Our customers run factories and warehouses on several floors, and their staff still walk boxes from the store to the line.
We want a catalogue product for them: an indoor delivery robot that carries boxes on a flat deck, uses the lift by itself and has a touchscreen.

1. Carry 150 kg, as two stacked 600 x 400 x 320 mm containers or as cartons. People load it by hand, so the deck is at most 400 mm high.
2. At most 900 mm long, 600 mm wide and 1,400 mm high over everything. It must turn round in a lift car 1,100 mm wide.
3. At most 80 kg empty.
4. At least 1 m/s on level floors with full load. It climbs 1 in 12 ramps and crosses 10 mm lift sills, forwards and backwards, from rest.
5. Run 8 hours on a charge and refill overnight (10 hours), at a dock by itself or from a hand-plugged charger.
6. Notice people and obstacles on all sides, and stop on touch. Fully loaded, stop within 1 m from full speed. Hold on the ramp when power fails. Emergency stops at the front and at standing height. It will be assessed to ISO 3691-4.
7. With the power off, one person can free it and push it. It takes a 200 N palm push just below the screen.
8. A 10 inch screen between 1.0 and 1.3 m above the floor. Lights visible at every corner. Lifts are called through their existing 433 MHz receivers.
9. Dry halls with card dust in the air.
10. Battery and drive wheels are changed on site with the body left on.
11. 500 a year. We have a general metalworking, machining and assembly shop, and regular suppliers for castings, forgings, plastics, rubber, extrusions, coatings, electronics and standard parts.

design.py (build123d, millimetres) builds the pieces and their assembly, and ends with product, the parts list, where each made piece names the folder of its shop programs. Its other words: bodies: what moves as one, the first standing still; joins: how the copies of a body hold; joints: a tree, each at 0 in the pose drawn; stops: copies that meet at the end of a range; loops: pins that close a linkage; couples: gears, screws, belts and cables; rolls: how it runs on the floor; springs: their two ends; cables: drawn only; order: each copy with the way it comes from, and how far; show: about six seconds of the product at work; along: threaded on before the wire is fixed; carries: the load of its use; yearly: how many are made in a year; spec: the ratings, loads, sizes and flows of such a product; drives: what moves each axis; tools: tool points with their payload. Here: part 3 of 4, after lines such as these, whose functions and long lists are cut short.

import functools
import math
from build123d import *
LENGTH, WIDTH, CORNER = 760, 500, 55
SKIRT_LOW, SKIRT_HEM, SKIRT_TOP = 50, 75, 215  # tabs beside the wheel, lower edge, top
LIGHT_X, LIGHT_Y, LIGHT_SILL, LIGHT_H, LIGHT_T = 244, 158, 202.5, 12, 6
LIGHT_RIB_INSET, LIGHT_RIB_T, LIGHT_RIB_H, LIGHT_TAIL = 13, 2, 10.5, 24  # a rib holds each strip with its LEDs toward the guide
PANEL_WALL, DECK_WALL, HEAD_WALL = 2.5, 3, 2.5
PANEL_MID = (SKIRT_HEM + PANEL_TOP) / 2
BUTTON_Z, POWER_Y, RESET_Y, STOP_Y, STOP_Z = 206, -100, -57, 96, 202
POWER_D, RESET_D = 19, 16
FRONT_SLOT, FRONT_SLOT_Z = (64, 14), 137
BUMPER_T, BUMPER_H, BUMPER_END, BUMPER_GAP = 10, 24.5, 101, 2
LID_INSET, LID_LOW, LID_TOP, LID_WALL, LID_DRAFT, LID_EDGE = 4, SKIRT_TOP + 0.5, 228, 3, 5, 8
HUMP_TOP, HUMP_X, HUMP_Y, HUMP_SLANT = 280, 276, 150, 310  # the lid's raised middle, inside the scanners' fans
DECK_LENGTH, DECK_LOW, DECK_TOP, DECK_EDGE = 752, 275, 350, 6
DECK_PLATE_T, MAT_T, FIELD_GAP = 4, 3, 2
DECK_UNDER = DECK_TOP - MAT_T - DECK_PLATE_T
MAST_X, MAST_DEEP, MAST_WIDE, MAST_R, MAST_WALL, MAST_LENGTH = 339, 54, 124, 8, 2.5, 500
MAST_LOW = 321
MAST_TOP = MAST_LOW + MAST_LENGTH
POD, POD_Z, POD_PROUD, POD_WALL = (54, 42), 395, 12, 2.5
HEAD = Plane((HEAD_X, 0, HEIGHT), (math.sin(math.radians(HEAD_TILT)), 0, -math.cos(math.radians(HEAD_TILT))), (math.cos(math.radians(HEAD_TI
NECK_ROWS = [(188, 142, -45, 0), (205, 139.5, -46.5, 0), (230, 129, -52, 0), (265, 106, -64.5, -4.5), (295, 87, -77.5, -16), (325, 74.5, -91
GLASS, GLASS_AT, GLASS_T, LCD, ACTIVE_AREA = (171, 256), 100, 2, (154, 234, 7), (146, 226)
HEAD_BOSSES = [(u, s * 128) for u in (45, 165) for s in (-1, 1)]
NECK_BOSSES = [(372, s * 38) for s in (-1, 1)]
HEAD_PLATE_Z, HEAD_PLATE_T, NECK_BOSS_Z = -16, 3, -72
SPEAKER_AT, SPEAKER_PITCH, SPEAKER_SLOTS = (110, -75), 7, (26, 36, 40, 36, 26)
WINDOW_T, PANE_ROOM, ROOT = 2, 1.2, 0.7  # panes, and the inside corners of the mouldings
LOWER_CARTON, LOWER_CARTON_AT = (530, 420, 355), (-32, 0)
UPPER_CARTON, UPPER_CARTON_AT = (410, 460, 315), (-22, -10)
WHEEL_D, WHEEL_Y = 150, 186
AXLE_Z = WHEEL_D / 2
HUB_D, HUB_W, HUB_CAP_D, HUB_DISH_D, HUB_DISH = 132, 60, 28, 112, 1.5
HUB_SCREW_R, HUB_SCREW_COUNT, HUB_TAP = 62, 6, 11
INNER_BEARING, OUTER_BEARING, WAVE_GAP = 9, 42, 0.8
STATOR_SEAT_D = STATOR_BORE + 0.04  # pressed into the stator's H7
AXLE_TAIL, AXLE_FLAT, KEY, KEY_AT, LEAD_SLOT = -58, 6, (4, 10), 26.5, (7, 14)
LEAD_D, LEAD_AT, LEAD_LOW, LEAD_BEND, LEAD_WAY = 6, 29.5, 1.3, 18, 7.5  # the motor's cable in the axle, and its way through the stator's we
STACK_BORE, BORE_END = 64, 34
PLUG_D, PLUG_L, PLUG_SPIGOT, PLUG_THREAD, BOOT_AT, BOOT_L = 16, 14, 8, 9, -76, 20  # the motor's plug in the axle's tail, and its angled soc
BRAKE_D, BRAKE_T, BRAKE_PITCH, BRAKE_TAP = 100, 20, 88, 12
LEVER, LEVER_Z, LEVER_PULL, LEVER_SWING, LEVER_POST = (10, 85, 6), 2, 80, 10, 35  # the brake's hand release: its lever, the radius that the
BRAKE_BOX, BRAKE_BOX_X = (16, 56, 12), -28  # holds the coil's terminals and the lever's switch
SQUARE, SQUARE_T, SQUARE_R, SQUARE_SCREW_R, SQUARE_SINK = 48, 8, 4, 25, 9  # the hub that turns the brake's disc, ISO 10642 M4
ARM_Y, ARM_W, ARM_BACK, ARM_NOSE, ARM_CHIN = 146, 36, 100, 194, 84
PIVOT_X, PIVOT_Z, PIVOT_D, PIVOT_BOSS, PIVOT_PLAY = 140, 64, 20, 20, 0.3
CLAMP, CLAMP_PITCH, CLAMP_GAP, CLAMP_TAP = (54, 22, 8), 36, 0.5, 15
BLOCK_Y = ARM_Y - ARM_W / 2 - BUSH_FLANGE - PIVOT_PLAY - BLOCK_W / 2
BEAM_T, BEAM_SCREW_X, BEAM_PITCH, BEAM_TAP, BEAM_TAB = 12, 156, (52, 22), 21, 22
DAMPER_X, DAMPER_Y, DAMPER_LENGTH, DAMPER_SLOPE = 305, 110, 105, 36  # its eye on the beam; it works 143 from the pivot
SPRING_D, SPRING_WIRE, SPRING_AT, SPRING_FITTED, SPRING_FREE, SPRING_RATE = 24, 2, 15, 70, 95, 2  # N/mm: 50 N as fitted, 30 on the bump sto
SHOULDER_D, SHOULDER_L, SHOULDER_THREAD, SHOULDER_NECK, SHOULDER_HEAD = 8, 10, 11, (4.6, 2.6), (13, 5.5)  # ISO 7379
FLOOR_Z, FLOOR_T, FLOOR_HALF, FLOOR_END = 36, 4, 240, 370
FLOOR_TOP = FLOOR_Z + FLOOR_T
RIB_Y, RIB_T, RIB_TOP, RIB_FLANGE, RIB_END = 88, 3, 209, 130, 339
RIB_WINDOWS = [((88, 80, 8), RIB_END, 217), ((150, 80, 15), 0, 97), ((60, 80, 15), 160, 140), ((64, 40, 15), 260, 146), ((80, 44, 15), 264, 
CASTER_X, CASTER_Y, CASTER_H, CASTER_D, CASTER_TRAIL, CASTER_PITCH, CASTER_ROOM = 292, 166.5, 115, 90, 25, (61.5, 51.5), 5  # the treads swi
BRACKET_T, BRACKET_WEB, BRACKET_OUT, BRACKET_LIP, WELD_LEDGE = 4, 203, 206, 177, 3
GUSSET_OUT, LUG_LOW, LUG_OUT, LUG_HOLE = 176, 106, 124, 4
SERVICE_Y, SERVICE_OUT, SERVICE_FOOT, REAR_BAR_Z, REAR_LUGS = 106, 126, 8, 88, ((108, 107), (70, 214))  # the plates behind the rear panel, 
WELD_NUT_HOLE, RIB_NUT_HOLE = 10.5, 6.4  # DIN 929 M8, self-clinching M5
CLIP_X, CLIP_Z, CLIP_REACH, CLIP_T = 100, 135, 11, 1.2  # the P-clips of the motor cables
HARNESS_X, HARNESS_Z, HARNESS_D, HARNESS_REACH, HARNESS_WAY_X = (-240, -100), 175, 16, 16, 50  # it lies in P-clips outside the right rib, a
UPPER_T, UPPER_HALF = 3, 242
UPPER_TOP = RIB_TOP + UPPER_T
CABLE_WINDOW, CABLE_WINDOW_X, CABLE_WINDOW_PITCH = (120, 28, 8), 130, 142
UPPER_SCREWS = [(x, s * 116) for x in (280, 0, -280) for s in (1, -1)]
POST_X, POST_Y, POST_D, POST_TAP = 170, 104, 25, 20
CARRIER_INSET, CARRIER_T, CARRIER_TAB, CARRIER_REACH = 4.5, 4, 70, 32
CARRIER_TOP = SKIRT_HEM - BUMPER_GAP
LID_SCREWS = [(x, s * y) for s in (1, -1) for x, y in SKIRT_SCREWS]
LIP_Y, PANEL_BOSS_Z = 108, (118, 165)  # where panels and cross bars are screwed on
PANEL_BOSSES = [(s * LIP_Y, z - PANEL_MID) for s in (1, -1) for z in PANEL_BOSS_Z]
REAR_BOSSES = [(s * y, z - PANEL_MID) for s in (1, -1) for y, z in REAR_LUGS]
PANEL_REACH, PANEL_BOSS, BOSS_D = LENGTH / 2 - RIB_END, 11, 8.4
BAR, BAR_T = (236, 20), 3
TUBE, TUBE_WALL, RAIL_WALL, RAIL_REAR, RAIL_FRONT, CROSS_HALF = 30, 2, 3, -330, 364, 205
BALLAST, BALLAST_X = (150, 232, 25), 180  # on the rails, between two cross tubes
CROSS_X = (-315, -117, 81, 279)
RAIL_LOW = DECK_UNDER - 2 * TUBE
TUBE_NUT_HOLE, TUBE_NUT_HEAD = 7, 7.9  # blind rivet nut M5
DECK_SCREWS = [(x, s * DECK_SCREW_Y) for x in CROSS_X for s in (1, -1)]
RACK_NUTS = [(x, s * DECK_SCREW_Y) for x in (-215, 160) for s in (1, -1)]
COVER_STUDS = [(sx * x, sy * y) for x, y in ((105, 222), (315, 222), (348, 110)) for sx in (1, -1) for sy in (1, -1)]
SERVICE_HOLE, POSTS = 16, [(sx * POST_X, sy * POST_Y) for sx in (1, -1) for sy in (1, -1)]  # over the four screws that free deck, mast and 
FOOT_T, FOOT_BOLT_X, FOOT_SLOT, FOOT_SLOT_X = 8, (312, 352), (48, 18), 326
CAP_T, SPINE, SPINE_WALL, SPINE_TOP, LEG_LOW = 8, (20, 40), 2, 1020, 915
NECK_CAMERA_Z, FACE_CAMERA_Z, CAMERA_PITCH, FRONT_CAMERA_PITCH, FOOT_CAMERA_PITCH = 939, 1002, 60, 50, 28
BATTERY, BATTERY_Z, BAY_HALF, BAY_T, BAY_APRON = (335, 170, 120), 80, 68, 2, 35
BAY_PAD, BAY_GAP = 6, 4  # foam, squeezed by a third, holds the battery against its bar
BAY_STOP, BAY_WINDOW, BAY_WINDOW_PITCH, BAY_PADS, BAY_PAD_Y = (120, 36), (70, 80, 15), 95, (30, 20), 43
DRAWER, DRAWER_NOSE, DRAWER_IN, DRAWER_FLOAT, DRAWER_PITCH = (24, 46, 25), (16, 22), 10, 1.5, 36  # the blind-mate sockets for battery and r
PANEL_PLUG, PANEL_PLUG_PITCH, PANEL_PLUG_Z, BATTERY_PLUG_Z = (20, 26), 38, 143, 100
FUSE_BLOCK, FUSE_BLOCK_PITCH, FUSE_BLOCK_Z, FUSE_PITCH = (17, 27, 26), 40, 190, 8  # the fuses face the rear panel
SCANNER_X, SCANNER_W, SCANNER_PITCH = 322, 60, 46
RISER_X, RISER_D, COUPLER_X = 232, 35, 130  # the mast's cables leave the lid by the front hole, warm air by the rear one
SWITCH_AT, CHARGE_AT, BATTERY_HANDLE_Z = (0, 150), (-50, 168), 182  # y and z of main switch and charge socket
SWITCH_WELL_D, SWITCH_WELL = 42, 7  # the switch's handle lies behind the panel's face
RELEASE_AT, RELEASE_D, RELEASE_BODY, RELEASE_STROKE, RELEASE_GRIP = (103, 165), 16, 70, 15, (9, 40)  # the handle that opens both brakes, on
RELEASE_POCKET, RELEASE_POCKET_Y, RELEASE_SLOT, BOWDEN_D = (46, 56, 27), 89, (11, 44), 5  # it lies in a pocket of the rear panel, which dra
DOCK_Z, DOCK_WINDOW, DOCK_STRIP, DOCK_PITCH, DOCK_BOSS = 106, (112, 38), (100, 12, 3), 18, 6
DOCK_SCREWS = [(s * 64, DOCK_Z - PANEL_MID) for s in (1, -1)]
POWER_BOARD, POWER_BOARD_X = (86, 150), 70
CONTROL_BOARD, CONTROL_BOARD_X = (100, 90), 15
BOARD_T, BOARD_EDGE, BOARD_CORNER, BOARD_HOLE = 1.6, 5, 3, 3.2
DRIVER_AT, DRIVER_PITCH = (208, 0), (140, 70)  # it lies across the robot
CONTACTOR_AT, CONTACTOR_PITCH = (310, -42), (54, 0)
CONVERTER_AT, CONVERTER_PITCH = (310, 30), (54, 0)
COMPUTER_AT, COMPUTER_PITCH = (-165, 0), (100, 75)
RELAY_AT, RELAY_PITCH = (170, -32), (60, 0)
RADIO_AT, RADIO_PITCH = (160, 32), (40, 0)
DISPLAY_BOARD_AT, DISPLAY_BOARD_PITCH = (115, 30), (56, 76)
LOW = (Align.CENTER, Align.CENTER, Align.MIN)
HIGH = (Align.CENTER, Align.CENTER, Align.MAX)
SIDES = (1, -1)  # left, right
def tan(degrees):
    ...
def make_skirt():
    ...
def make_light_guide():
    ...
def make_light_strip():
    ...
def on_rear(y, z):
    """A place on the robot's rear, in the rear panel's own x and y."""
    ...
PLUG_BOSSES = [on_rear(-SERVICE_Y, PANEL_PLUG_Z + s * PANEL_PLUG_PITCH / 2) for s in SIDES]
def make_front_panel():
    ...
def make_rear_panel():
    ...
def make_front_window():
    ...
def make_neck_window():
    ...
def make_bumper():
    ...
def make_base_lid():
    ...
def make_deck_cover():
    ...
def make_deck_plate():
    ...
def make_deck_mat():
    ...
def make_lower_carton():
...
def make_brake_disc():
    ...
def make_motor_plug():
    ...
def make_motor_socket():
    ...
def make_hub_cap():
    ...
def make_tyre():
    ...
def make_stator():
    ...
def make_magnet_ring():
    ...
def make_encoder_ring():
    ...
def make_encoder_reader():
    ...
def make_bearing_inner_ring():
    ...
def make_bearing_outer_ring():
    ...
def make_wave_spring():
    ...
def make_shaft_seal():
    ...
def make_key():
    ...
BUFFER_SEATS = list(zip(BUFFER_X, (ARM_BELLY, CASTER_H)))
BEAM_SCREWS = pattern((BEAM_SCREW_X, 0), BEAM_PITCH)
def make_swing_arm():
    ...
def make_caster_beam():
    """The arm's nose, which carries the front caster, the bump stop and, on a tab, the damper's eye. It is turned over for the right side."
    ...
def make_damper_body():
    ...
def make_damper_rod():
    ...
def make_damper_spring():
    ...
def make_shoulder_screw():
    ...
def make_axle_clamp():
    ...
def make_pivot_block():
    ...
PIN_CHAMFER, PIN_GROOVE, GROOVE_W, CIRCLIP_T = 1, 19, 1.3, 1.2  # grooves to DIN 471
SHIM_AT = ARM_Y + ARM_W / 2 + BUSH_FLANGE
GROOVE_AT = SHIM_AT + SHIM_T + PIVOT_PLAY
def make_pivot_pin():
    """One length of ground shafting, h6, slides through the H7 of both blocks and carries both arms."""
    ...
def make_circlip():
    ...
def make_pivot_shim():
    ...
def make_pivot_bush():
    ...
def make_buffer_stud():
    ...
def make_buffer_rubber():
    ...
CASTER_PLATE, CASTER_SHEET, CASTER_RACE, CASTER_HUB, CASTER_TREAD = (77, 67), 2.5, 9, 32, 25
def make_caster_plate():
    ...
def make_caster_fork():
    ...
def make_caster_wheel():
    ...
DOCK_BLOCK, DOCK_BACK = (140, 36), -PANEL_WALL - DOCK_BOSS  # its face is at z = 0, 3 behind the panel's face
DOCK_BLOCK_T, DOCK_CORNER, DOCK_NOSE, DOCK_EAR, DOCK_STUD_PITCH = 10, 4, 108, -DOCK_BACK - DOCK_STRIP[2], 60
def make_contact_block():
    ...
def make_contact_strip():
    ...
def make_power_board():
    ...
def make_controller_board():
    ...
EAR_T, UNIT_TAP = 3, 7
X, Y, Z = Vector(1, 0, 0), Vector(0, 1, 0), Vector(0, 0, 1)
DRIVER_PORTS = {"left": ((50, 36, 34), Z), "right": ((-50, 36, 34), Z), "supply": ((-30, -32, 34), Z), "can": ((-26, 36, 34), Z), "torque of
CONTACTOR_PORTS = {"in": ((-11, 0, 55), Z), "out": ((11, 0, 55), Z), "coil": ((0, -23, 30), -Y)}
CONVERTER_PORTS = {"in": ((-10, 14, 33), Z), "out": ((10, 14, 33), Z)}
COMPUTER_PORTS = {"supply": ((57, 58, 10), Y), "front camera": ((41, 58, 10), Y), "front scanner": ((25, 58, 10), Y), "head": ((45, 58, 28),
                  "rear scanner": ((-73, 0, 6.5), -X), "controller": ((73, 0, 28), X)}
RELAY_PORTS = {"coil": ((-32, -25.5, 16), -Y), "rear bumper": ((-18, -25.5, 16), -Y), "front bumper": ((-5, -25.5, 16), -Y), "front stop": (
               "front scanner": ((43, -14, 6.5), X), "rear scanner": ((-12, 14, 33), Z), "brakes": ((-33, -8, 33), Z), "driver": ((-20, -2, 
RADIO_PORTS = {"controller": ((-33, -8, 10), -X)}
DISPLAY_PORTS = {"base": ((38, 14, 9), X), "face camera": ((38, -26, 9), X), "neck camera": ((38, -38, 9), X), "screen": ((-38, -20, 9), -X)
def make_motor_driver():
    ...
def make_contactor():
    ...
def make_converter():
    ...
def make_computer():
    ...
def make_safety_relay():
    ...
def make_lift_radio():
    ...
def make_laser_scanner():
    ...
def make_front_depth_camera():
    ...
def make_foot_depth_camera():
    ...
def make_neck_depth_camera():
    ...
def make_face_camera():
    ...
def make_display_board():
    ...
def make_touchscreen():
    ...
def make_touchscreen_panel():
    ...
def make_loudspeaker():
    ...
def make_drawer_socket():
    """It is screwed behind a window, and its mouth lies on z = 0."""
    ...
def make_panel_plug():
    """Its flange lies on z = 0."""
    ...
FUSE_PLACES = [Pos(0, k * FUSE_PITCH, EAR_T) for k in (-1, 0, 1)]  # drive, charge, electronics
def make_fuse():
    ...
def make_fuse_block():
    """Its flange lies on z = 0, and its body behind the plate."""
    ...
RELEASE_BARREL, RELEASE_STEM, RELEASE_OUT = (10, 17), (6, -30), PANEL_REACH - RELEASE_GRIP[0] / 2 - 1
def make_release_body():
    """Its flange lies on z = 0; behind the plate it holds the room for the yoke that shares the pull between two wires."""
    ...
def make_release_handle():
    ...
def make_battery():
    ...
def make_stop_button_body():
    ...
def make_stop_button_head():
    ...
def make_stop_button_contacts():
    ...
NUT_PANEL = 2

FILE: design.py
def panel_nut(d, flats):
    with BuildPart() as nut:
        with BuildSketch(Plane.XY.offset(-NUT_PANEL)):
            RegularPolygon(flats / 2, 6, major_radius=False)
            Circle(d / 2 + 0.04, mode=Mode.SUBTRACT)
        extrude(amount=-3)
    return nut.part


def make_stop_button_nut():
    with BuildPart() as nut:
        add(ring(16, 20, -NUT_PANEL - 4, -NUT_PANEL))
        with PolarLocations(10, 12):
            Hole(1)
    return nut.part


def push_button(d):
    return turned((0, -33), (d - 8, -33), (d - 8, -26), (d - 2, -26), (d - 2, -15), (d, -15), (d, 0), (d + 2, 0), (d + 2, 1.2), (d + 0.4, 2), (d - 3.8, 2), (d - 3.8, 1.2), (d - 4.2, 1.2), (d - 4.2, 2.3), (0, 2.3))


def make_main_switch():
    with BuildPart() as switch:
        add(turned((0, -30), (20, -30), (20, -12), (22, -12), (22, 0), (30, 0), (30, 1.5), (26, 3), (0, 3)))
        Box(24, 6, 6, align=LOW)
    return switch.part


def make_charge_socket():
    return turned((0, -26), (18, -26), (18, -10), (20, -10), (20, 0), (24, 0), (24, 2.5), (17, 2.5), (17, -8), (0, -8))


TERMINAL_T, TERMINAL_NECK, TERMINAL_LENGTH, TERMINAL_BARREL = 0.8, 7.8, 18.3, 4
TRIM_T, TRIM_LEG = 1.2, 2
COUPLER = (30, 22, 14)


def make_ring_terminal():
    with BuildPart() as terminal:
        with BuildSketch():
            Circle(4.25)
            Rectangle(TERMINAL_NECK - 0.2, 0.85 * TERMINAL_BARREL, align=(Align.MIN, Align.CENTER))
            Circle(2.15, mode=Mode.SUBTRACT)
        extrude(amount=TERMINAL_T)
        with BuildSketch(Plane.YZ.offset(TERMINAL_NECK - 0.8)):
            with Locations((0, TERMINAL_BARREL / 2)):
                Circle(TERMINAL_BARREL / 2)
                Circle(TERMINAL_BARREL / 2 - TERMINAL_T, mode=Mode.SUBTRACT)
        extrude(amount=4.8)
    return terminal.part


def make_terminal_sleeve():
    with BuildPart() as sleeve:
        with BuildSketch(Plane.YZ.offset(TERMINAL_NECK)):
            with Locations((0, TERMINAL_BARREL / 2)):
                Circle(2.45)
                Circle(TERMINAL_BARREL / 2 + 0.03, mode=Mode.SUBTRACT)
        extrude(amount=TERMINAL_LENGTH - TERMINAL_NECK)
        fillet(sleeve.edges().filter_by(GeomType.CIRCLE).group_by(Axis.X)[-1].sort_by(SortBy.RADIUS)[-1], 0.2)
    return sleeve.part


def p_clip(d, reach, wide, hole):
    with BuildPart() as clip:
        with BuildSketch(Plane.XZ):
            Rectangle(reach + wide / 2, 2 * CLIP_T, align=Align.MIN)
            with Locations((0, d / 2 + CLIP_T)):
                Circle(d / 2 + CLIP_T)
                Circle(d / 2, mode=Mode.SUBTRACT)
        extrude(amount=wide / 2, both=True)
        with Locations((reach, 0)):
            Hole(hole / 2)
    return clip.part


def make_cable_clip():
    return p_clip(LEAD_D, CLIP_REACH, 10, 4.4)


def make_harness_clip():
    return p_clip(HARNESS_D, HARNESS_REACH, 12, 5.4)


def make_release_clip():
    return p_clip(BOWDEN_D, CLIP_REACH, 12, 5.4)


def edge_trim(window, sheet):
    """A U-profile round a window in a sheet that stands on z = 0."""
    long, wide, radius = window
    with BuildPart() as trim:
        for out, z0, height in ((0, 0, sheet), (TRIM_LEG, -TRIM_T, TRIM_T), (TRIM_LEG, sheet, TRIM_T)):
            with BuildSketch(Plane.XY.offset(z0)):
                RectangleRounded(long + 2 * out, wide + 2 * out, radius + out)
                RectangleRounded(long - 2 * TRIM_T, wide - 2 * TRIM_T, radius - TRIM_T, mode=Mode.SUBTRACT)
            extrude(amount=height)
    return trim.part


def make_grommet():
    flange, bore, low = RISER_D + 7, RISER_D - 7, -LID_WALL
    return turned((bore, 2.2), (flange, 2.2), (flange, 0), (RISER_D, 0), (RISER_D, low), (RISER_D + 3, low), (RISER_D - 1, low - 3), (bore, low - 3))


def coupler_half(nose):
    """Half of the mast's connector, from x = 0: the plug with its nose (Mode.ADD), or the socket with the room for it."""
    with BuildPart() as half:
        Box(*COUPLER, align=(Align.MAX if nose == Mode.ADD else Align.MIN, Align.CENTER, Align.MIN))
        with Locations((0, 0, COUPLER[2] / 2)):
            Box(10, COUPLER[1] - 3, COUPLER[2] - 3, align=(Align.MIN, Align.CENTER, Align.CENTER), mode=nose)
    return half.part


def make_battery_pad():
    with BuildPart() as pad:
        Box(BAY_PAD, *BAY_PADS, align=(Align.MAX, Align.CENTER, Align.CENTER))
    return pad.part


# ---------------------------------------------------------------- fasteners

HEADS = {("ISO4762", 5): (8.5, 5), ("ISO4762", 6): (10, 6), ("ISO4762", 8): (13, 8), ("ISO7380", 3): (5.7, 1.65), ("ISO7380", 4): (7.6, 2.2), ("ISO7380", 5): (9.5, 2.75), ("ISO7380", 6): (10.5, 3.3), ("ISO4017", 8): (13, 5.3)}
NUT_SIZES = {4: (7, 5)}  # ISO 10511: across flats, height
STUD_NUT_H, WASHER_T = 3.2, 1  # ISO 4032 M4, ISO 7093 M4
PITCH = {3: 0.5, 4: 0.7, 5: 0.8, 6: 1, 8: 1.25}


@functools.cache
def screw(name):
    kind, size = name.split(" M")
    d, length = map(int, size.split("x"))
    shank = [(0, -length), (0.8 * d, -length), (d, 0.1 * d - length)]
    with BuildPart() as bolt:
        if kind == "ISO10642":
            add(turned(*shank, (d, -0.62 * d), (2.24 * d, 0), (0, 0)))
        elif kind == "ISO4017":
            add(turned(*shank, (d, 0), (0, 0)))
            with BuildSketch():
                RegularPolygon(HEADS[kind, d][0] / 2, 6, major_radius=False)
            extrude(amount=HEADS[kind, d][1])
        else:
            head, high = HEADS[kind, d]
            crown = [(head, 0.9 * high), (0.9 * head, high)] if kind == "ISO4762" else [(head, 0.15 * high), (0.9 * head, 0.4 * high), (0.72 * head, 0.72 * high), (0.42 * head, high)]
            add(turned(*shank, (d, 0), (head, 0), *crown, (0, high)))
        if kind != "ISO4017":
            with BuildSketch(bolt.faces().sort_by(Axis.Z)[-1]):
                RegularPolygon(0.3 * d, 6, major_radius=False)
            extrude(amount=-0.35 * d, mode=Mode.SUBTRACT)
    return bolt.part


def hexagon(flats, height):
    with BuildPart(mode=Mode.PRIVATE) as prism:
        with BuildSketch():
            RegularPolygon(flats / 2, 6, major_radius=False)
        extrude(amount=height)
    return prism.part


@functools.cache
def lock_nut(d):
    flats, height = NUT_SIZES[d]
    with BuildPart() as nut:
        add(hexagon(flats, height - 1.8))
        Cylinder(0.45 * flats, height, align=LOW)
        Hole(d / 2)
    return nut.part


def standoff(d, flats, height, stud):
    with BuildPart() as spacer:
        with BuildSketch():
            RegularPolygon(flats / 2, 6, major_radius=False, rotation=30)
        extrude(amount=height)
        add(turned((0, -stud), (0.8 * d, -stud), (d, 0.1 * d - stud), (d, -d / 4), (0.8 * d, -d / 4), (0.8 * d, 0), (0, 0)))
        with Locations((0, 0, height)):
            Cylinder(d / 2, 2 * d, align=HIGH, mode=Mode.SUBTRACT)
    return spacer.part


def make_clinch_nut():
    return turned((4, -0.9), (5.4, -0.9), (5.4, 0), (7.9, 0), (7.9, 2), (4, 2))


def make_rib_nut():
    return turned((5, -0.9), (RIB_NUT_HOLE, -0.9), (RIB_NUT_HOLE, 0), (8.7, 0), (8.7, 2), (5, 2))


def make_weld_nut():
    with BuildPart() as nut:
        add(hexagon(14, 6.5))
        Cylinder(WELD_NUT_HOLE / 2 - 0.1, 0.9, align=HIGH)
        Hole(4)
    return nut.part


def make_stud_nut():
    with BuildPart() as nut:
        add(hexagon(7, STUD_NUT_H))
        Hole(2)
    return nut.part


def make_large_washer():
    return ring(4.3, 12, 0, WASHER_T)


def make_service_plug():
    under = -DECK_PLATE_T
    return turned((0, 0), (SERVICE_HOLE - 4, 0), (SERVICE_HOLE - 4, under - 3), (SERVICE_HOLE - 1, under - 3), (SERVICE_HOLE + 1.4, under), (SERVICE_HOLE, under), (SERVICE_HOLE, 0), (SERVICE_HOLE + 4, 0), (SERVICE_HOLE + 4, 2), (0, 2))


def make_clinch_standoff():
    return ring(3, 4.2, 0, 10)


def clinch_stud(length):
    return turned((0, 0), (4, 0), (4, length - 0.5), (3.1, length), (0, length))


def make_insert():
    return ring(3, 4, -6, 0)


def make_tube_nut():
    neck = (TUBE_NUT_HOLE - TUBE_NUT_HEAD) / 2
    return turned((5, -9.5), (6.9, -9.5), (6.9, -4), (9.4, -3), (9.4, -TUBE_WALL), (TUBE_NUT_HOLE, -TUBE_WALL), (TUBE_NUT_HOLE, neck), (TUBE_NUT_HEAD, 0), (5.6, 0), (5.6, -4), (5, -4))


def make_rack_nut():
    return turned((8, -19), (10.9, -19), (10.9, -7), (14, -5.5), (14, -DECK_PLATE_T), (11, -DECK_PLATE_T), (11, 0), (16, 0), (16, 1.5), (9, 1.5), (9, -11), (8, -11))


# ---------------------------------------------------------------- places

def at(point, way=Z, across=None):
    """A place whose z points that way."""
    return Plane(origin=point, x_dir=across, z_dir=way).location


def on(points, z, way=Z):
    return [at((x, y, z), way) for x, y in points]


TURNS = [Rot(0, 0, 0), Rot(0, 0, 180)]
FRONT, REAR = (turn * at((LENGTH / 2, 0, PANEL_MID), X, Y) for turn in TURNS)
BARS = [turn * at((RIB_END, 0, z), X, Y) for turn, z in zip(TURNS, (FRONT_SLOT_Z, REAR_BAR_Z))]
LIGHTS = [Pos(0, 0, LIGHT_SILL + LIGHT_H / 2) * Rot(*turn) for turn in ((0, 0, 0), (0, 180, 0), (0, 0, 180), (180, 0, 0))]
WHEELS = [at((0, s * WHEEL_Y, AXLE_Z), Y * s, -X * s) for s in SIDES]
ARMS = [at((0, s * ARM_Y, 0), -Y, X) for s in SIDES]
UPRIGHT = [at((0, 0, 0), X * s, Y * s) for s in SIDES]  # a flat piece across the left or the right side
BRAKES = [at((0, s * (ARM_Y + ARM_W / 2), AXLE_Z), Y * s, -X * s) for s in SIDES]
SQUARES = [w * Rot(180, 0, 0) for w in WHEELS]
PIVOTS = [at((PIVOT_X, 0, PIVOT_Z), Y * s, X * s) for s in SIDES]
BUFFERS = [Pos(x, s * ARM_Y, seat) for s in SIDES for x, seat in BUFFER_SEATS]
DAMPERS = [at(DAMPER_TOP + Y * s * DAMPER_Y, DAMPER_WAY, Y.cross(DAMPER_WAY)) for s in SIDES]
SHOULDERS = [at(eye + Y * s * (DAMPER_Y - out * SHOULDER_L / 2), Y * s * out) for s in SIDES for eye, out in ((DAMPER_TOP, 1), (DAMPER_FOOT, -1))]
CASTER_SPOTS = corners(CASTER_X, CASTER_Y)
CASTERS = [Pos(x, y, CASTER_H) for x, y in CASTER_SPOTS]
FACE = HEAD.location
STOPS = [FRONT * Pos(STOP_Y, STOP_Z - PANEL_MID), FACE * HEAD_STOP.location]
POWER_BUTTON, RESET_BUTTON = (FRONT * Pos(y, BUTTON_Z - PANEL_MID) for y in (POWER_Y, RESET_Y))
MAIN_SWITCH, CHARGE_SOCKET = REAR * Pos(*on_rear(*SWITCH_AT), -SWITCH_WELL), REAR * Pos(*on_rear(*CHARGE_AT))
RELEASE, FUSES = at((-RIB_END, *RELEASE_AT), -X, -Y), at((-RIB_END, -SERVICE_Y, FUSE_BLOCK_Z), -X, -Y)
BATTERY_SOCKET, PANEL_SOCKET = at((BAY_END + BAY_T, 0, BATTERY_PLUG_Z), X, Z), at((BRACKET_T - RIB_END, -SERVICE_Y, PANEL_PLUG_Z), X, Y)
REAR_PLUG = at((PANEL_BOSS - LENGTH / 2, -SERVICE_Y, PANEL_PLUG_Z), X, Y)
BEHIND = Pos(0, 0, NUT_PANEL - PANEL_WALL)  # a nut behind a panel
DOCK = REAR * Pos(0, DOCK_Z - PANEL_MID, -DOCK_STRIP[2])
WIRED_STUDS, PLAIN_STUDS = ([(hand * DOCK_STUD_PITCH / 2, s * DOCK_PITCH / 2) for s in SIDES] for hand in SIDES)
TERMINALS = [DOCK * at((x, y, -DOCK_BLOCK_T - STUD_NUT_H), -Z, X) for x, y in WIRED_STUDS]
CLIPS = [at((CLIP_X, s * (RIB_Y + RIB_T), CLIP_Z), Y * s, Z) for s in SIDES]
HARNESS_CLIPS, RELEASE_CLIPS = ([at((x, s * (RIB_Y + RIB_T), HARNESS_Z + HARNESS_REACH), Y * s, Z) for x in places] for s, places in ((-1, HARNESS_X), (1, HARNESS_X[1:])))  # at their screws
MOTOR_WINDOW, MOTOR_WINDOW_X, MOTOR_WINDOW_Z = RIB_WINDOWS[2]
POWER_BOARD_Z, CONTROL_BOARD_Z = FLOOR_TOP + 8, RIB_TOP + 10
DRIVER, CONTACTOR, CONVERTER = (Pos(*spot, FLOOR_TOP) * Rot(0, 0, turn) for spot, turn in ((DRIVER_AT, 90), (CONTACTOR_AT, 0), (CONVERTER_AT, 0)))
COMPUTER, RELAY, RADIO = (Pos(*spot, UPPER_TOP) for spot in (COMPUTER_AT, RELAY_AT, RADIO_AT))
SCANNERS = [turn * Pos(SCANNER_X, 0, UPPER_TOP) for turn in TURNS]
DISPLAY_BOARD = FACE * at((*DISPLAY_BOARD_AT, HEAD_PLATE_Z - HEAD_PLATE_T), -Z, X)

NECK_CAMERA, FACE_CAMERA = (at((LEG_X, 0, z), X, Y) for z in (NECK_CAMERA_Z, FACE_CAMERA_Z))
CAMERA_POD = at((MAST_X + MAST_DEEP / 2, 0, POD_Z), X, Y)
HEAD_BACK = NECK_ROWS[0][2] + HEAD_WALL

SCREWS = {"Caster bolt, thread lock": "ISO4017 M8x16", "Clip screw": "ISO7380 M4x12", "Hub screw, thread lock": "ISO7380 M4x12", "Clamp screw, thread lock": "ISO4762 M6x20", "Block screw, thread lock": "ISO7380 M6x16",
          "Beam screw, thread lock": "ISO4762 M6x30", "Brake screw, thread lock": "ISO4762 M5x45", "Brake hub screw, thread lock": "ISO10642 M4x16",
          "Power board screw": "ISO7380 M3x6", "Unit screw, thread lock": "ISO7380 M4x8", "Carrier screw, thread lock": "ISO7380 M4x8", "Bar screw": "ISO7380 M4x8", "Front camera screw": "ISO7380 M3x8",
          "Front panel screw": "ISO7380 M3x8", "Computer screw": "ISO7380 M4x8", "Scanner screw": "ISO7380 M3x8", "Controller screw": "ISO7380 M3x6", "Upper plate screw, thread lock": "ISO7380 M5x10",
          "Lower post screw, thread lock": "ISO4762 M8x20", "Upper post screw, thread lock": "ISO4762 M8x20", "Lid screw": "ISO7380 M4x10", "Mast screw, thread lock": "ISO4762 M6x25", "Foot bolt, thread lock": "ISO4762 M6x10",
          "Bracket screw": "ISO7380 M4x8", "Foot camera screw": "ISO7380 M3x8", "Deck screw": "ISO10642 M5x16", "Cap screw, thread lock": "ISO7380 M6x20", "Neck camera screw": "ISO7380 M3x8",
          "Display board screw": "ISO7380 M3x8", "Head screw": "ISO7380 M3x10", "Neck screw": "ISO7380 M3x8", "Contact block screw": "ISO7380 M3x10", "Rear panel screw": "ISO7380 M4x8",
          "Harness screw": "ISO7380 M5x6", "Battery socket screw": "ISO7380 M4x6", "Panel socket screw": "ISO7380 M4x8", "Fuse block screw": "ISO7380 M4x8", "Panel plug screw": "ISO7380 M3x8"}


def screws(name, places):
    return [place * screw(SCREWS[name]) for place in places]


def copies(piece, places):
    return [place * piece for place in places]


if __name__ == "__main__":
    assembly = Compound(children=[
        Pos(0, 0, FLOOR_Z) * make_bottom_plate(),  # Bottom plate-1
        make_battery_floor(),  # Battery floor-1
        *copies(make_side_rib(), TURNS),  # Side rib
        make_left_caster_bracket(),  # Left caster bracket-1
        make_right_caster_bracket(),  # Right caster bracket-1
        Pos(BRACKET_T / 2 - RIB_END, 0) * UPRIGHT[0] * make_left_service_plate(),  # Left service plate-1
        Pos(BRACKET_T / 2 - RIB_END, 0) * UPRIGHT[1] * make_right_service_plate(),  # Right service plate-1
        *copies(make_floor_gusset(), [Pos(0, s * (RIB_Y + RIB_T + GUSSET_OUT) / 2) for s in SIDES]),  # Floor gusset
        *copies(make_damper_boss(), [at(DAMPER_TOP + Y * s * (RIB_Y + RIB_T), Y * s) for s in SIDES]),  # Damper boss
        *copies(make_panel_lug(), [Pos(RIB_END - BRACKET_T / 2, 0) * u for u in UPRIGHT]),  # Panel lug
        *copies(make_weld_nut(), [c * p for c in CASTERS[2:] for p in on(pattern((0, 0), CASTER_PITCH), BRACKET_T)]),  # Weld nut
        *copies(make_rib_nut(), on(UPPER_SCREWS, RIB_TOP - RIB_T, -Z)),  # Rib nut
        *copies(edge_trim(MOTOR_WINDOW, RIB_T), [at((MOTOR_WINDOW_X, s * RIB_Y, MOTOR_WINDOW_Z), Y * s, X) for s in SIDES]),  # Rib edge trim
        *copies(make_cable_clip(), CLIPS),  # Cable clip
        *screws("Clip screw", [c * Pos(CLIP_REACH, 0, 2 * CLIP_T) for c in CLIPS]),  # Clip screw
        *copies(lock_nut(4), [c * at((CLIP_REACH, 0, -RIB_T), -Z) for c in CLIPS]),  # Clip nut
        *copies(make_harness_clip(), [c * Pos(-HARNESS_REACH, 0) for c in HARNESS_CLIPS]),  # Harness clip
        RELEASE_CLIPS[0] * Pos(-CLIP_REACH, 0) * make_release_clip(),  # Release clip-1
        *screws("Harness screw", [c * Pos(0, 0, 2 * CLIP_T) for c in HARNESS_CLIPS + RELEASE_CLIPS]),  # Harness screw
        at((HARNESS_WAY_X, -RIB_Y, HARNESS_Z), Y) * make_grommet(),  # Harness grommet-1
        *copies(make_battery_pad(), [Pos(BAY_END, s * BAY_PAD_Y, BATTERY_PLUG_Z) for s in SIDES]),  # Battery pad
        BATTERY_SOCKET * make_drawer_socket(),  # Battery socket-1
        *screws("Battery socket screw", [BATTERY_SOCKET * p for p in on(pattern((0, 0), (0, DRAWER_PITCH)), -BAY_T, -Z)]),  # Battery socket screw
        PANEL_SOCKET * make_drawer_socket(),  # Panel socket-1
        *screws("Panel socket screw", [PANEL_SOCKET * p for p in on(pattern((0, 0), (0, DRAWER_PITCH)), -BRACKET_T, -Z)]),  # Panel socket screw
        FUSES * make_fuse_block(),  # Fuse block-1
        *screws("Fuse block screw", [FUSES * p for p in on(pattern((0, 0), (0, FUSE_BLOCK_PITCH)), EAR_T)]),  # Fuse block screw
        FUSES * FUSE_PLACES[0] * make_fuse(),  # Drive fuse-1
        FUSES * FUSE_PLACES[1] * make_fuse(),  # Charge fuse-1
        FUSES * FUSE_PLACES[2] * make_fuse(),  # Electronics fuse-1
        RELEASE * make_release_body(),  # Brake release body-1
        RELEASE * make_release_handle(),  # Brake release handle-1
        RELEASE * Pos(0, 0, NUT_PANEL - BRACKET_T) * panel_nut(RELEASE_D, 18),  # Brake release nut-1
        *copies(make_caster_plate(), CASTERS),  # Caster plate
        *copies(make_caster_fork(), CASTERS),  # Caster fork
        *copies(make_caster_wheel(), CASTERS),  # Caster wheel
        *screws("Caster bolt, thread lock", [c * p for c in CASTERS for p in on(pattern((0, 0), CASTER_PITCH), -CASTER_SHEET, -Z)]),  # Caster bolt, thread lock
        *copies(make_axle(), WHEELS),  # Axle
        *copies(make_lead_potting(), WHEELS),  # Lead potting
        *copies(make_key(), [w * at((0, KEY_DEPTH - STATOR_SEAT_D / 2, KEY_AT), -Y, Z) for w in WHEELS]),  # Stator key
        *copies(make_stator(), WHEELS),  # Hub motor stator
        *copies(make_magnet_ring(), WHEELS),  # Hub motor magnet ring
        *copies(make_encoder_ring(), WHEELS),  # Encoder ring
        *copies(make_encoder_reader(), WHEELS),  # Encoder reader
        *copies(make_bearing_inner_ring(), [w * Pos(0, 0, z) for w in WHEELS for z in (INNER_BEARING, OUTER_BEARING)]),  # Bearing inner ring
        *copies(make_bearing_outer_ring(), [w * Pos(0, 0, z) for w in WHEELS for z in (INNER_BEARING, OUTER_BEARING)]),  # Bearing outer ring
        *copies(make_wave_spring(), [w * Pos(0, 0, COLLAR_END) for w in WHEELS]),  # Wave spring
        *copies(make_shaft_seal(), WHEELS),  # Shaft seal
        *copies(make_hub_shell(), WHEELS),  # Hub shell
        *copies(make_tyre(), WHEELS),  # Tyre
        *copies(make_hub_cover(), WHEELS),  # Hub cover
        *copies(make_hub_cap(), [w * Pos(0, 0, HUB_W - HUB_DISH) for w in WHEELS]),  # Hub cap
        *screws("Hub screw, thread lock", [w * p * at((0, 0, 0), -Z) for w in WHEELS for p in PolarLocations(HUB_SCREW_R, HUB_SCREW_COUNT)]),  # Hub screw, thread lock
        *copies(make_motor_plug(), [w * Pos(0, 0, AXLE_TAIL) for w in WHEELS]),  # Motor plug
        *copies(make_motor_socket(), [w * Pos(0, 0, AXLE_TAIL) for w in WHEELS]),  # Motor socket
        *copies(make_brake_hub(), SQUARES),  # Brake hub
        *screws("Brake hub screw, thread lock", [q * p for q in SQUARES for p in on(SQUARE_SCREWS, SQUARE_T)]),  # Brake hub screw, thread lock
        *copies(make_brake_body(), BRAKES),  # Brake body
        *copies(make_brake_disc(), BRAKES),  # Brake disc
        *copies(make_brake_lever(), BRAKES),  # Brake lever
        *screws("Brake screw, thread lock", [b * p for b in BRAKES for p in on(pattern((0, 0), (BRAKE_PITCH, 0)), -ARM_W, -Z)]),  # Brake screw, thread lock
        *copies(make_swing_arm(), ARMS),  # Swing arm
        *copies(make_caster_beam(), [at((0, s * ARM_Y, CASTER_H + BEAM_T / 2), Z * s, X) for s in SIDES]),  # Caster beam
        *screws("Beam screw, thread lock", [Pos(0, s * ARM_Y) * p for s in SIDES for p in on(BEAM_SCREWS, CASTER_H + BEAM_T)]),  # Beam screw, thread lock
        *copies(make_pivot_bush(), [a * at((PIVOT_X, PIVOT_Z, s * ARM_W / 2), Z * s) for a in ARMS for s in SIDES]),  # Pivot bush
        *copies(make_buffer_stud(), BUFFERS),  # Buffer stud
        *copies(make_buffer_rubber(), BUFFERS),  # Buffer rubber
        *copies(make_damper_body(), DAMPERS),  # Damper body
        *copies(make_damper_rod(), DAMPERS),  # Damper rod
        *copies(make_damper_spring(), [d * Pos(0, 0, SPRING_AT) for d in DAMPERS]),  # Damper spring
        *copies(make_shoulder_screw(), SHOULDERS),  # Shoulder screw, thread lock
        *copies(make_axle_clamp(), [Pos(0, s * ARM_Y, AXLE_Z - AXLE_FLAT - CLAMP[2]) for s in SIDES]),  # Axle clamp
        *screws("Clamp screw, thread lock", on([p for s in SIDES for p in pattern((0, s * ARM_Y), (CLAMP_PITCH, 0))], AXLE_Z - AXLE_FLAT - CLAMP[2], -Z)),  # Clamp screw, thread lock
        *copies(make_pivot_block(), [Pos(PIVOT_X, s * BLOCK_Y, FLOOR_TOP) for s in SIDES]),  # Pivot block
        *screws("Block screw, thread lock", on(BLOCK_SCREWS, FLOOR_Z, -Z)),  # Block screw, thread lock
        PIVOTS[0] * make_pivot_pin(),  # Pivot pin-1
        *copies(make_pivot_shim(), [p * Pos(0, 0, SHIM_AT + PIVOT_PLAY / 2) for p in PIVOTS]),  # Pivot shim
        *copies(make_circlip(), [p * Pos(0, 0, GROOVE_AT + (GROOVE_W - CIRCLIP_T) / 2) for p in PIVOTS]),  # Circlip
        *copies(standoff(3, 5.5, POWER_BOARD_Z - FLOOR_TOP, 6), on(board_holes(POWER_BOARD, POWER_BOARD_X), FLOOR_TOP)),  # Board standoff
        Pos(POWER_BOARD_X, 0, POWER_BOARD_Z) * make_power_board(),  # Power board-1
        *screws("Power board screw", on(board_holes(POWER_BOARD, POWER_BOARD_X), POWER_BOARD_Z + BOARD_T)),  # Power board screw
        DRIVER * make_motor_driver(),  # Motor driver-1
        CONTACTOR * make_contactor(),  # Contactor-1
        CONVERTER * make_converter(),  # Converter-1
        *screws("Unit screw, thread lock", on(UNIT_SCREWS, FLOOR_TOP + EAR_T)),  # Unit screw, thread lock
        *copies(make_bumper_carrier(), TURNS),  # Bumper carrier
        *copies(make_bumper(), [Pos(0, 0, CARRIER_TOP - BUMPER_H) * turn for turn in TURNS]),  # Bumper
        *screws("Carrier screw, thread lock", on(CARRIER_HOLES, FLOOR_TOP + CARRIER_T)),  # Carrier screw, thread lock
        *copies(make_cross_bar(), BARS),  # Cross bar
        *screws("Bar screw", [b * Pos(s * LIP_Y, 0, BAR_T) for b in BARS for s in SIDES]),  # Bar screw
        BARS[0] * Pos(0, 0, BAR_T) * make_front_depth_camera(),  # Front depth camera-1
        *screws("Front camera screw", [BARS[0] * p for p in on(pattern((0, 0), (FRONT_CAMERA_PITCH, 0)), 0, -Z)]),  # Front camera screw
        FRONT * make_front_panel(),  # Front panel-1
        FRONT * Pos(0, FRONT_SLOT_Z - PANEL_MID, -PANEL_WALL - WINDOW_T) * make_front_window(),  # Front window-1
        *copies(make_insert(), [FRONT * p for p in on(PANEL_BOSSES, -PANEL_BOSS, -Z)]),  # Panel insert
        *copies(standoff(3, 5.5, PANEL_REACH - PANEL_BOSS, 6), [FRONT * p for p in on(PANEL_BOSSES, -PANEL_BOSS, -Z)]),  # Panel standoff
        *screws("Front panel screw", [FRONT * p for p in on(PANEL_BOSSES, -PANEL_REACH - BRACKET_T, -Z)]),  # Front panel screw
        POWER_BUTTON * push_button(POWER_D),  # Power button-1
        POWER_BUTTON * BEHIND * panel_nut(POWER_D, 22),  # Power button nut-1
        RESET_BUTTON * push_button(RESET_D),  # Reset button-1
        RESET_BUTTON * BEHIND * panel_nut(RESET_D, 18),  # Reset button nut-1
        *copies(make_stop_button_body(), STOPS),  # Stop button body
        *copies(make_stop_button_head(), STOPS),  # Stop button head
        *copies(make_stop_button_nut(), [stop * BEHIND for stop in STOPS]),  # Stop button nut
        *copies(make_stop_button_contacts(), STOPS),  # Stop button contacts
        Pos(0, 0, RIB_TOP) * make_upper_plate(),  # Upper plate-1
        *copies(edge_trim(CABLE_WINDOW, UPPER_T), on(pattern((CABLE_WINDOW_X, 0), (0, CABLE_WINDOW_PITCH)), RIB_TOP)),  # Plate edge trim
        *copies(make_clinch_nut(), on(LID_SCREWS, RIB_TOP, -Z)),  # Clinch nut
        *copies(make_clinch_standoff(), on(board_holes(CONTROL_BOARD, CONTROL_BOARD_X), RIB_TOP)),  # Clinch standoff
        Pos(CONTROL_BOARD_X, 0, CONTROL_BOARD_Z) * make_controller_board(),  # Controller board-1
        *screws("Controller screw", on(board_holes(CONTROL_BOARD, CONTROL_BOARD_X), CONTROL_BOARD_Z + BOARD_T)),  # Controller screw
        COMPUTER * make_computer(),  # Computer-1
        RELAY * make_safety_relay(),  # Safety relay-1
        RADIO * make_lift_radio(),  # Lift radio-1
        *screws("Computer screw", on(COMPUTER_SCREWS, RIB_TOP, -Z)),  # Computer screw
        *copies(make_laser_scanner(), SCANNERS),  # Laser scanner
        *screws("Scanner screw", on(SCANNER_SCREWS, RIB_TOP, -Z)),  # Scanner screw
        *screws("Upper plate screw, thread lock", on(UPPER_SCREWS, UPPER_TOP)),  # Upper plate screw, thread lock
        *copies(make_post(), on(POSTS, RIB_TOP)),  # Post
        *screws("Lower post screw, thread lock", on(POSTS, RIB_TOP - RIB_T, -Z)),  # Lower post screw, thread lock
        *copies(make_skirt(), TURNS),  # Skirt
        *copies(make_light_guide(), LIGHTS),  # Light guide
        *copies(make_light_strip(), LIGHTS),  # Light strip
        *copies(standoff(4, 7, LID_TOP - LID_WALL - SKIRT_TOP, 8), on(LID_SCREWS, SKIRT_TOP)),  # Lid standoff
        make_base_lid(),  # Base lid-1
        *copies(make_large_washer(), on(LID_SCREWS, LID_TOP)),  # Lid washer
        *screws("Lid screw", on(LID_SCREWS, LID_TOP + WASHER_T)),  # Lid screw
        Pos(RISER_X, 0, HUMP_TOP) * make_grommet(),  # Grommet-1
        Pos(COUPLER_X, 0, HUMP_TOP) * coupler_half(Mode.SUBTRACT),  # Mast socket-1
        Pos(COUPLER_X, 0, HUMP_TOP) * coupler_half(Mode.ADD),  # Mast plug-1
        *copies(make_deck_rail(), [at((0, s * POST_Y, RAIL_LOW + TUBE / 2), X, Y) for s in SIDES]),  # Deck rail
        *copies(make_deck_cross_tube(), [at((x, 0, DECK_UNDER - TUBE / 2), -Y, X) for x in CROSS_X]),  # Deck cross tube
        Pos(BALLAST_X, 0, RAIL_LOW + TUBE) * make_ballast_plate(),  # Ballast plate-1
        *copies(make_tube_nut(), on(DECK_SCREWS, DECK_UNDER)),  # Tube nut
        *screws("Upper post screw, thread lock", on(POSTS, RAIL_LOW + RAIL_WALL)),  # Upper post screw, thread lock
        Pos(0, 0, MAST_LOW - FOOT_T) * make_mast_foot(),  # Mast foot-1
        *screws("Foot bolt, thread lock", on(FOOT_BOLTS, RAIL_LOW + TUBE - RAIL_WALL, -Z)),  # Foot bolt, thread lock
        make_camera_bracket(),  # Camera bracket-1
        *screws("Bracket screw", on(STAND_SCREWS, MAST_LOW + STAND_T)),  # Bracket screw
        at((STAND_X, 0, POD_Z), X, Y) * make_foot_depth_camera(),  # Foot depth camera-1
        *screws("Foot camera screw", [at((STAND_X - STAND_T, s * FOOT_CAMERA_PITCH / 2, POD_Z), -X) for s in SIDES]),  # Foot camera screw
        Pos(MAST_X, 0, MAST_LOW) * make_mast(),  # Mast-1
        *screws("Mast screw, thread lock", on(MAST_PORTS, MAST_LOW - FOOT_T, -Z)),  # Mast screw, thread lock
        CAMERA_POD * make_camera_pod_window(),  # Camera pod window-1
        CAMERA_POD * make_camera_pod_bezel(),  # Camera pod bezel-1
        make_deck_cover(),  # Deck cover-1
        Pos(0, 0, DECK_UNDER) * make_deck_plate(),  # Deck plate-1
        Pos(0, 0, DECK_TOP - MAT_T) * make_deck_mat(),  # Deck mat-1
        *copies(clinch_stud(15), on(COVER_STUDS, DECK_TOP - MAT_T, -Z)),  # Cover stud
        *copies(make_large_washer(), on(COVER_STUDS, DECK_UNDER - DECK_WALL, -Z)),  # Cover washer
        *copies(lock_nut(4), on(COVER_STUDS, DECK_UNDER - DECK_WALL - WASHER_T, -Z)),  # Cover nut
        *copies(make_service_plug(), on(POSTS, DECK_TOP - MAT_T)),  # Service plug
        *copies(make_rack_nut(), on(RACK_NUTS, DECK_TOP - MAT_T)),  # Rack nut
        *screws("Deck screw", on(DECK_SCREWS, DECK_TOP - MAT_T)),  # Deck screw
        Pos(MAST_X, 0, MAST_TOP) * make_mast_cap(),  # Mast cap-1
        *screws("Cap screw, thread lock", on(MAST_PORTS, MAST_TOP + CAP_T)),  # Cap screw, thread lock
        Pos(MAST_X, 0, MAST_TOP + CAP_T) * make_head_spine(),  # Head spine-1
        FACE * make_head_plate(),  # Head plate-1
        NECK_CAMERA * make_neck_depth_camera(),  # Neck depth camera-1
        FACE_CAMERA * make_face_camera(),  # Face camera-1
        *screws("Neck camera screw", [at((LEG_X - HEAD_PLATE_T, y, z), -X) for y, z in CAMERA_SCREWS]),  # Neck camera screw
        DISPLAY_BOARD * make_display_board(),  # Display board-1
        *screws("Display board screw", [FACE * p for p in on(DISPLAY_SCREWS, HEAD_PLATE_Z - HEAD_PLATE_T - 5, -Z)]),  # Display board screw
        FACE * make_head_front_shell(),  # Head front shell-1
        *copies(make_insert(), [FACE * p for p in on(HEAD_BOSSES, HEAD_PLATE_Z, -Z) + on(NECK_BOSSES, NECK_BOSS_Z, -Z)]),  # Head insert
        FACE * Pos(GLASS_AT, 0) * make_touchscreen(),  # Touchscreen-1
        FACE * Pos(GLASS_AT, 0) * make_touchscreen_panel(),  # Touchscreen panel-1
        FACE * NECK_PANE.location * Pos(0, 0, -WINDOW_T) * make_neck_window(),  # Neck window-1
        FACE * make_head_rear_shell(),  # Head rear shell-1
        FACE * Pos(*SPEAKER_AT, HEAD_BACK) * make_loudspeaker(),  # Loudspeaker-1
        *screws("Head screw", [FACE * p for p in on(HEAD_BOSSES, HEAD_PLATE_Z - HEAD_PLATE_T - HEAD_WALL, -Z)]),  # Head screw
        *screws("Neck screw", [FACE * p for p in on(NECK_BOSSES, NECK_BOSS_Z - HEAD_WALL, -Z)]),  # Neck screw
        Pos(BATTERY_X, 0, BATTERY_Z) * make_battery(),  # Battery-1
        REAR * make_rear_panel(),  # Rear panel-1
        *copies(make_insert(), [REAR * p for p in on(DOCK_SCREWS, DOCK_BACK, -Z)]),  # Dock insert
        DOCK * make_contact_block(),  # Contact block-1
        *copies(make_contact_strip(), [DOCK * Pos(0, s * DOCK_PITCH / 2) for s in SIDES]),  # Contact strip
        *copies(clinch_stud(20), [DOCK * p for p in on(PLAIN_STUDS, DOCK_STRIP[2], -Z)]),  # Contact stud
        *copies(clinch_stud(25), [DOCK * p for p in on(WIRED_STUDS, DOCK_STRIP[2], -Z)]),  # Terminal stud
        *copies(lock_nut(4), [DOCK * p for p in on(PLAIN_STUDS, -DOCK_BLOCK_T, -Z)]),  # Contact nut
        *copies(make_stud_nut(), [DOCK * p for p in on(WIRED_STUDS, -DOCK_BLOCK_T, -Z)]),  # Stud nut
        *copies(make_ring_terminal(), TERMINALS),  # Ring terminal
        *copies(make_terminal_sleeve(), TERMINALS),  # Terminal sleeve
        *copies(lock_nut(4), [t * Pos(0, 0, TERMINAL_T) for t in TERMINALS]),  # Terminal nut
        *screws("Contact block screw", [DOCK * at((x, 0, -DOCK_BLOCK_T), -Z) for x, y in DOCK_SCREWS]),  # Contact block screw
        MAIN_SWITCH * make_main_switch(),  # Main switch-1
        MAIN_SWITCH * BEHIND * panel_nut(22, 27),  # Main switch nut-1
        CHARGE_SOCKET * make_charge_socket(),  # Charge socket-1
        CHARGE_SOCKET * BEHIND * panel_nut(20, 24),  # Charge socket nut-1
        *copies(make_insert(), [REAR * p for p in on(PLUG_BOSSES, -PANEL_BOSS, -Z)]),  # Plug insert
        REAR_PLUG * make_panel_plug(),  # Panel plug-1
        *screws("Panel plug screw", [REAR * p for p in on(PLUG_BOSSES, -PANEL_BOSS - EAR_T, -Z)]),  # Panel plug screw
        *screws("Rear panel screw", [REAR * p for p in on(REAR_BOSSES, PANEL_WALL - PANEL_REACH)]),  # Rear panel screw
        Pos(*LOWER_CARTON_AT, DECK_TOP) * make_lower_carton(),  # Lower carton-1
        Pos(*UPPER_CARTON_AT, DECK_TOP + LOWER_CARTON[2]) * make_upper_carton(),  # Upper carton-1
    ])


# ---------------------------------------------------------------- wiring

def spot(place, point):
    return (place * Pos(point)).position


def port(place, ports, name):
    return spot(place, ports[name][0])


def cable(d, colour, *points, rides=lambda p: "frame", bend=4):
    """A cable through these corners, each rounded as widely as its neighbours allow."""
    spots = [Vector(p) for p in points]
    legs = [b - a for a, b in zip(spots, spots[1:])]
    ways = [leg.normalized() for leg in legs]
    needs = [0, *(tan(a.get_angle(b) / 2) for a, b in zip(ways, ways[1:])), 0]
    through = [(spots[0], ways[0])]
    for k, (corner, a, b) in enumerate(zip(spots[1:], ways, ways[1:])):
        radius = min(bend * d, (legs[k].length - 0.5) / (needs[k] + needs[k + 1]), (legs[k + 1].length - 0.5) / (needs[k + 1] + needs[k + 2]))
        reach = radius * needs[k + 1]
        through += [(corner - a * reach, a), (corner + (b - a).normalized() * (math.hypot(radius, reach) - radius), (a + b).normalized()), (corner + b * reach, b)]
    through.append((spots[-1], ways[-1]))
    return {"d": d, "finish": f"{colour} rubber", "through": [[rides(p), [round(v, 2) for v in p], [round(v, 3) for v in way]] for p, way in through]}


def lead(d, colour, start, *moves, **more):
    """A cable from a point; each move is the next corner, or a dict of the coordinates that change."""
    points = [Vector(start)]
    for move in moves:
        points.append(Vector(*(move.get(k, v) for k, v in zip("xyz", points[-1]))) if isinstance(move, dict) else Vector(move))
    return cable(d, colour, *points, **more)


def over(point, z):
    """The last two corners of a cable that comes down into a socket from that height."""
    return [(point.X, point.Y, z), point]


POWER_PLUGS = {"supply": (-30, -54), "charge": (-30, -32), "inlets": (-26, 30), "pilot": (-26, 46), "converter": (30, -40), "controller": (14, -14), "relay": (14, 48), "precharge": (33, -23),
               "left brake": (4, 66), "right brake": (-18, 66)}  # on the power board
CONTROL_PLUGS = {"supply": (31, 37), "left lights": (-2, 37), "computer": (-42, 0), "right lights": (-28, -37), "battery": (-10, -37), "power button": (8, -37), "can": (28, -37), "relay": (42, -14), "radio": (42, 14), "charger": (-42, -16)}
POWER = {name: Vector(POWER_BOARD_X + x, y, POWER_BOARD_Z + BOARD_T + 2) for name, (x, y) in POWER_PLUGS.items()}

CONTROL = {name: Vector(CONTROL_BOARD_X + x, y, CONTROL_BOARD_Z + BOARD_T + 2) for name, (x, y) in CONTROL_PLUGS.items()}
DRIVER_END, CONTACTOR_END, CONVERTER_END, COMPUTER_END, RELAY_END, RADIO_END, DISPLAY_END = (
    {name: port(place, ports, name) for name in ports} for place, ports in ((DRIVER, DRIVER_PORTS), (CONTACTOR, CONTACTOR_PORTS), (CONVERTER, CONVERTER_PORTS), (COMPUTER, COMPUTER_PORTS),
                                                                            (RELAY, RELAY_PORTS), (RADIO, RADIO_PORTS), (DISPLAY_BOARD, DISPLAY_PORTS)))
LANE = 72  # beside the boards
BOWDEN_LOW = 108  # the left brake's release cable hangs down to here
HARNESS_LANES = {"inlets": (3.9, 0), "drive": (-1.6, 5.2), "battery": (-1.6, -5.2), "charge": (-5.5, 2.05), "supply": (-5.5, -2.05)}  # outward and upward from the middle of the clips
LIGHT_Z, COUPLER_Z, PORT_Z = LIGHT_SILL + LIGHT_H / 2, HUMP_TOP + COUPLER[2] / 2, HEAD_PLATE_Z - HEAD_PLATE_T - 9
XT30 = 2.5  # from a plug's middle to its poles
SIDE_NAMES = {1: "left", -1: "right"}


def in_head(x, y, z):
    return spot(FACE, (x, y, z))


def into_relay(name):
    end = RELAY_END[name]
    return [dict(x=end.X, y=-LANE - 4), dict(z=end.Z), end]


def on_arm(s):
    return lambda p: f"{SIDE_NAMES[s]} arm" if abs(p.X) < BRAKE_D / 2 + 10 and abs(p.Y) > RIB_Y and p.Z < HARNESS_Z - 8 else "frame"


def wheel_cables(s):
    """The lead in the axle; then the motor's and the brake's cables, which arch to the rib so that the arm can rock."""
    side, low, clipped = SIDE_NAMES[s], AXLE_Z - LEAD_LOW, s * (RIB_Y + RIB_T + CLIP_T + LEAD_D / 2)
    driver, brake, box = DRIVER_END[side], POWER[f"{side} brake"], spot(BRAKES[SIDES.index(s)], (BRAKE_BOX_X, BRAKE_BOX[1], BRAKE_BOX[2] / 2))
    return [lead(LEAD_D, "black", (0, s * (WHEEL_Y + AXLE_TAIL + PLUG_SPIGOT), low), dict(y=s * (WHEEL_Y + LEAD_AT)), dict(z=AXLE_Z + STACK_BORE / 2 - 0.5), rides=on_arm(s), bend=3),
            lead(LEAD_D, "black", (0, s * (WHEEL_Y + BOOT_AT), AXLE_Z + BOOT_L), dict(z=CLIP_Z + 8), (CLIP_X - 30, clipped, CLIP_Z), dict(x=driver.X), *over(driver, CLIP_Z), rides=on_arm(s)),
            lead(4, "orange", box, dict(z=CLIP_Z + 17), dict(y=s * 132), (CLIP_X - 20, s * 104, CLIP_Z + 7), dict(x=144), dict(y=s * 56, z=CLIP_Z + 8), *over(brake, CLIP_Z + 8), rides=on_arm(s))]


def release_cables():
    """A Bowden cable from the handle to each brake: the left one in a hanging bow, so that its arm can rock, the right one through both motor windows. Each is a sheath, and a wire in it that runs on to the lever."""
    posts, levers = ([spot(brake, (x, LEVER_PULL, LEVER_Z + LEVER[2] / 2)) for brake in BRAKES] for x in (LEVER_POST + LEVER[2], LEVER[0] / 2))
    left, right = (spot(RELEASE, (-s * (BOWDEN_D + 1) / 2, 0, -RELEASE_BODY)) for s in SIDES)
    clip, across = spot(RELEASE_CLIPS[0], (-CLIP_REACH, 0, CLIP_T + BOWDEN_D / 2)), dict(x=MOTOR_WINDOW_X, z=HARNESS_Z - 5)
    sheaths = [lead(BOWDEN_D, "black", left, dict(x=-243), (-187, 124, BOWDEN_LOW), (-123, 151, BOWDEN_LOW), posts[0] - X * 26, posts[0], rides=on_arm(1), bend=10),
               lead(BOWDEN_D, "black", right, dict(x=-215), clip - X * 35, clip + X * 35, dict(x=30, y=140), across, dict(y=posts[1].Y), posts[1] + X * 40, posts[1], rides=on_arm(-1), bend=9)]
    yokes = [["brake release", list(spot(RELEASE, (-s * 1.5, 0, RELEASE_STEM[1]))), [1, 0, 0]] for s in SIDES]
    nipples = [[f"{SIDE_NAMES[s]} brake lever", list(lever), [s, 0, 0]] for s, lever in zip(SIDES, levers)]
    return sheaths + [{"d": 1.5, "finish": "steel", "through": [yoke, *sheath["through"], nipple]} for yoke, sheath, nipple in zip(yokes, sheaths, nipples)]


def light_cables(s):
    strip, feed, link = s * (WIDTH / 2 - LIGHT_RIB_INSET), LIGHT_X + 11.5, LIGHT_X + 20
    end = CONTROL[f"{SIDE_NAMES[s]} lights"]
    return [lead(4, "grey", (feed, strip, LIGHT_Z), dict(y=s * 215), (feed, s * 185, 218), (200, s * 150, 218), dict(x=end.X + 40), (end.X, s * 112, 218), dict(z=266), *over(end, 266)),
            lead(4, "grey", (link, strip, LIGHT_Z), dict(y=s * 185), dict(x=245, z=204), dict(x=-245), dict(x=-link, z=LIGHT_Z), dict(y=strip))]


def harness(d, colour, name, start, *moves):
    """From the right service plate through the clips outside the rib, and in through the grommet; none of it moves in service."""
    (out, up), (first, last) = HARNESS_LANES[name], HARNESS_X
    y = -RIB_Y - RIB_T - CLIP_T - HARNESS_D / 2 - out
    return lead(d, colour, start, dict(x=start.X + 12), (first - 19, y, HARNESS_Z + up), dict(x=last + 20), dict(x=last + 80, y=y - 30), dict(x=HARNESS_WAY_X + out), *moves, bend=(2 * HARNESS_D + out) / d)


def from_socket(socket, x, y):
    return spot(socket, (x, y, DRAWER[2]))


def from_fuse(x, y):
    return spot(FUSES, (x, y, -FUSE_BLOCK[2]))


def into_plug(y, up, along):
    """The last corners of one of the rear panel's short leads, which comes into the side of its plug."""
    end = spot(REAR_PLUG, (PANEL_PLUG[0] / 2, up, along))
    return [(end.X, y, end.Z), end]


def into_socket():
    return [dict(z=COUPLER_Z + 5), dict(x=COUPLER_X + COUPLER[0] + 25), dict(x=COUPLER_X + COUPLER[0] + 8, z=COUPLER_Z), dict(x=COUPLER_X + COUPLER[0])]


def service_loop(y, lane, slot):
    """From the mast's plug round a loop on the lid to the mast's foot: the upper body lifts 250 before the plug is pulled."""
    return [(COUPLER_X - COUPLER[0], y, COUPLER_Z), dict(x=lane + 110), dict(y=lane), dict(x=RISER_X + 25), (FOOT_SLOT_X, slot, COUPLER_Z)]


def up_the_mast(y):
    return [dict(z=MAST_TOP - 120), (MAST_X, y, MAST_TOP - 30), dict(z=SPINE_TOP + 16)]
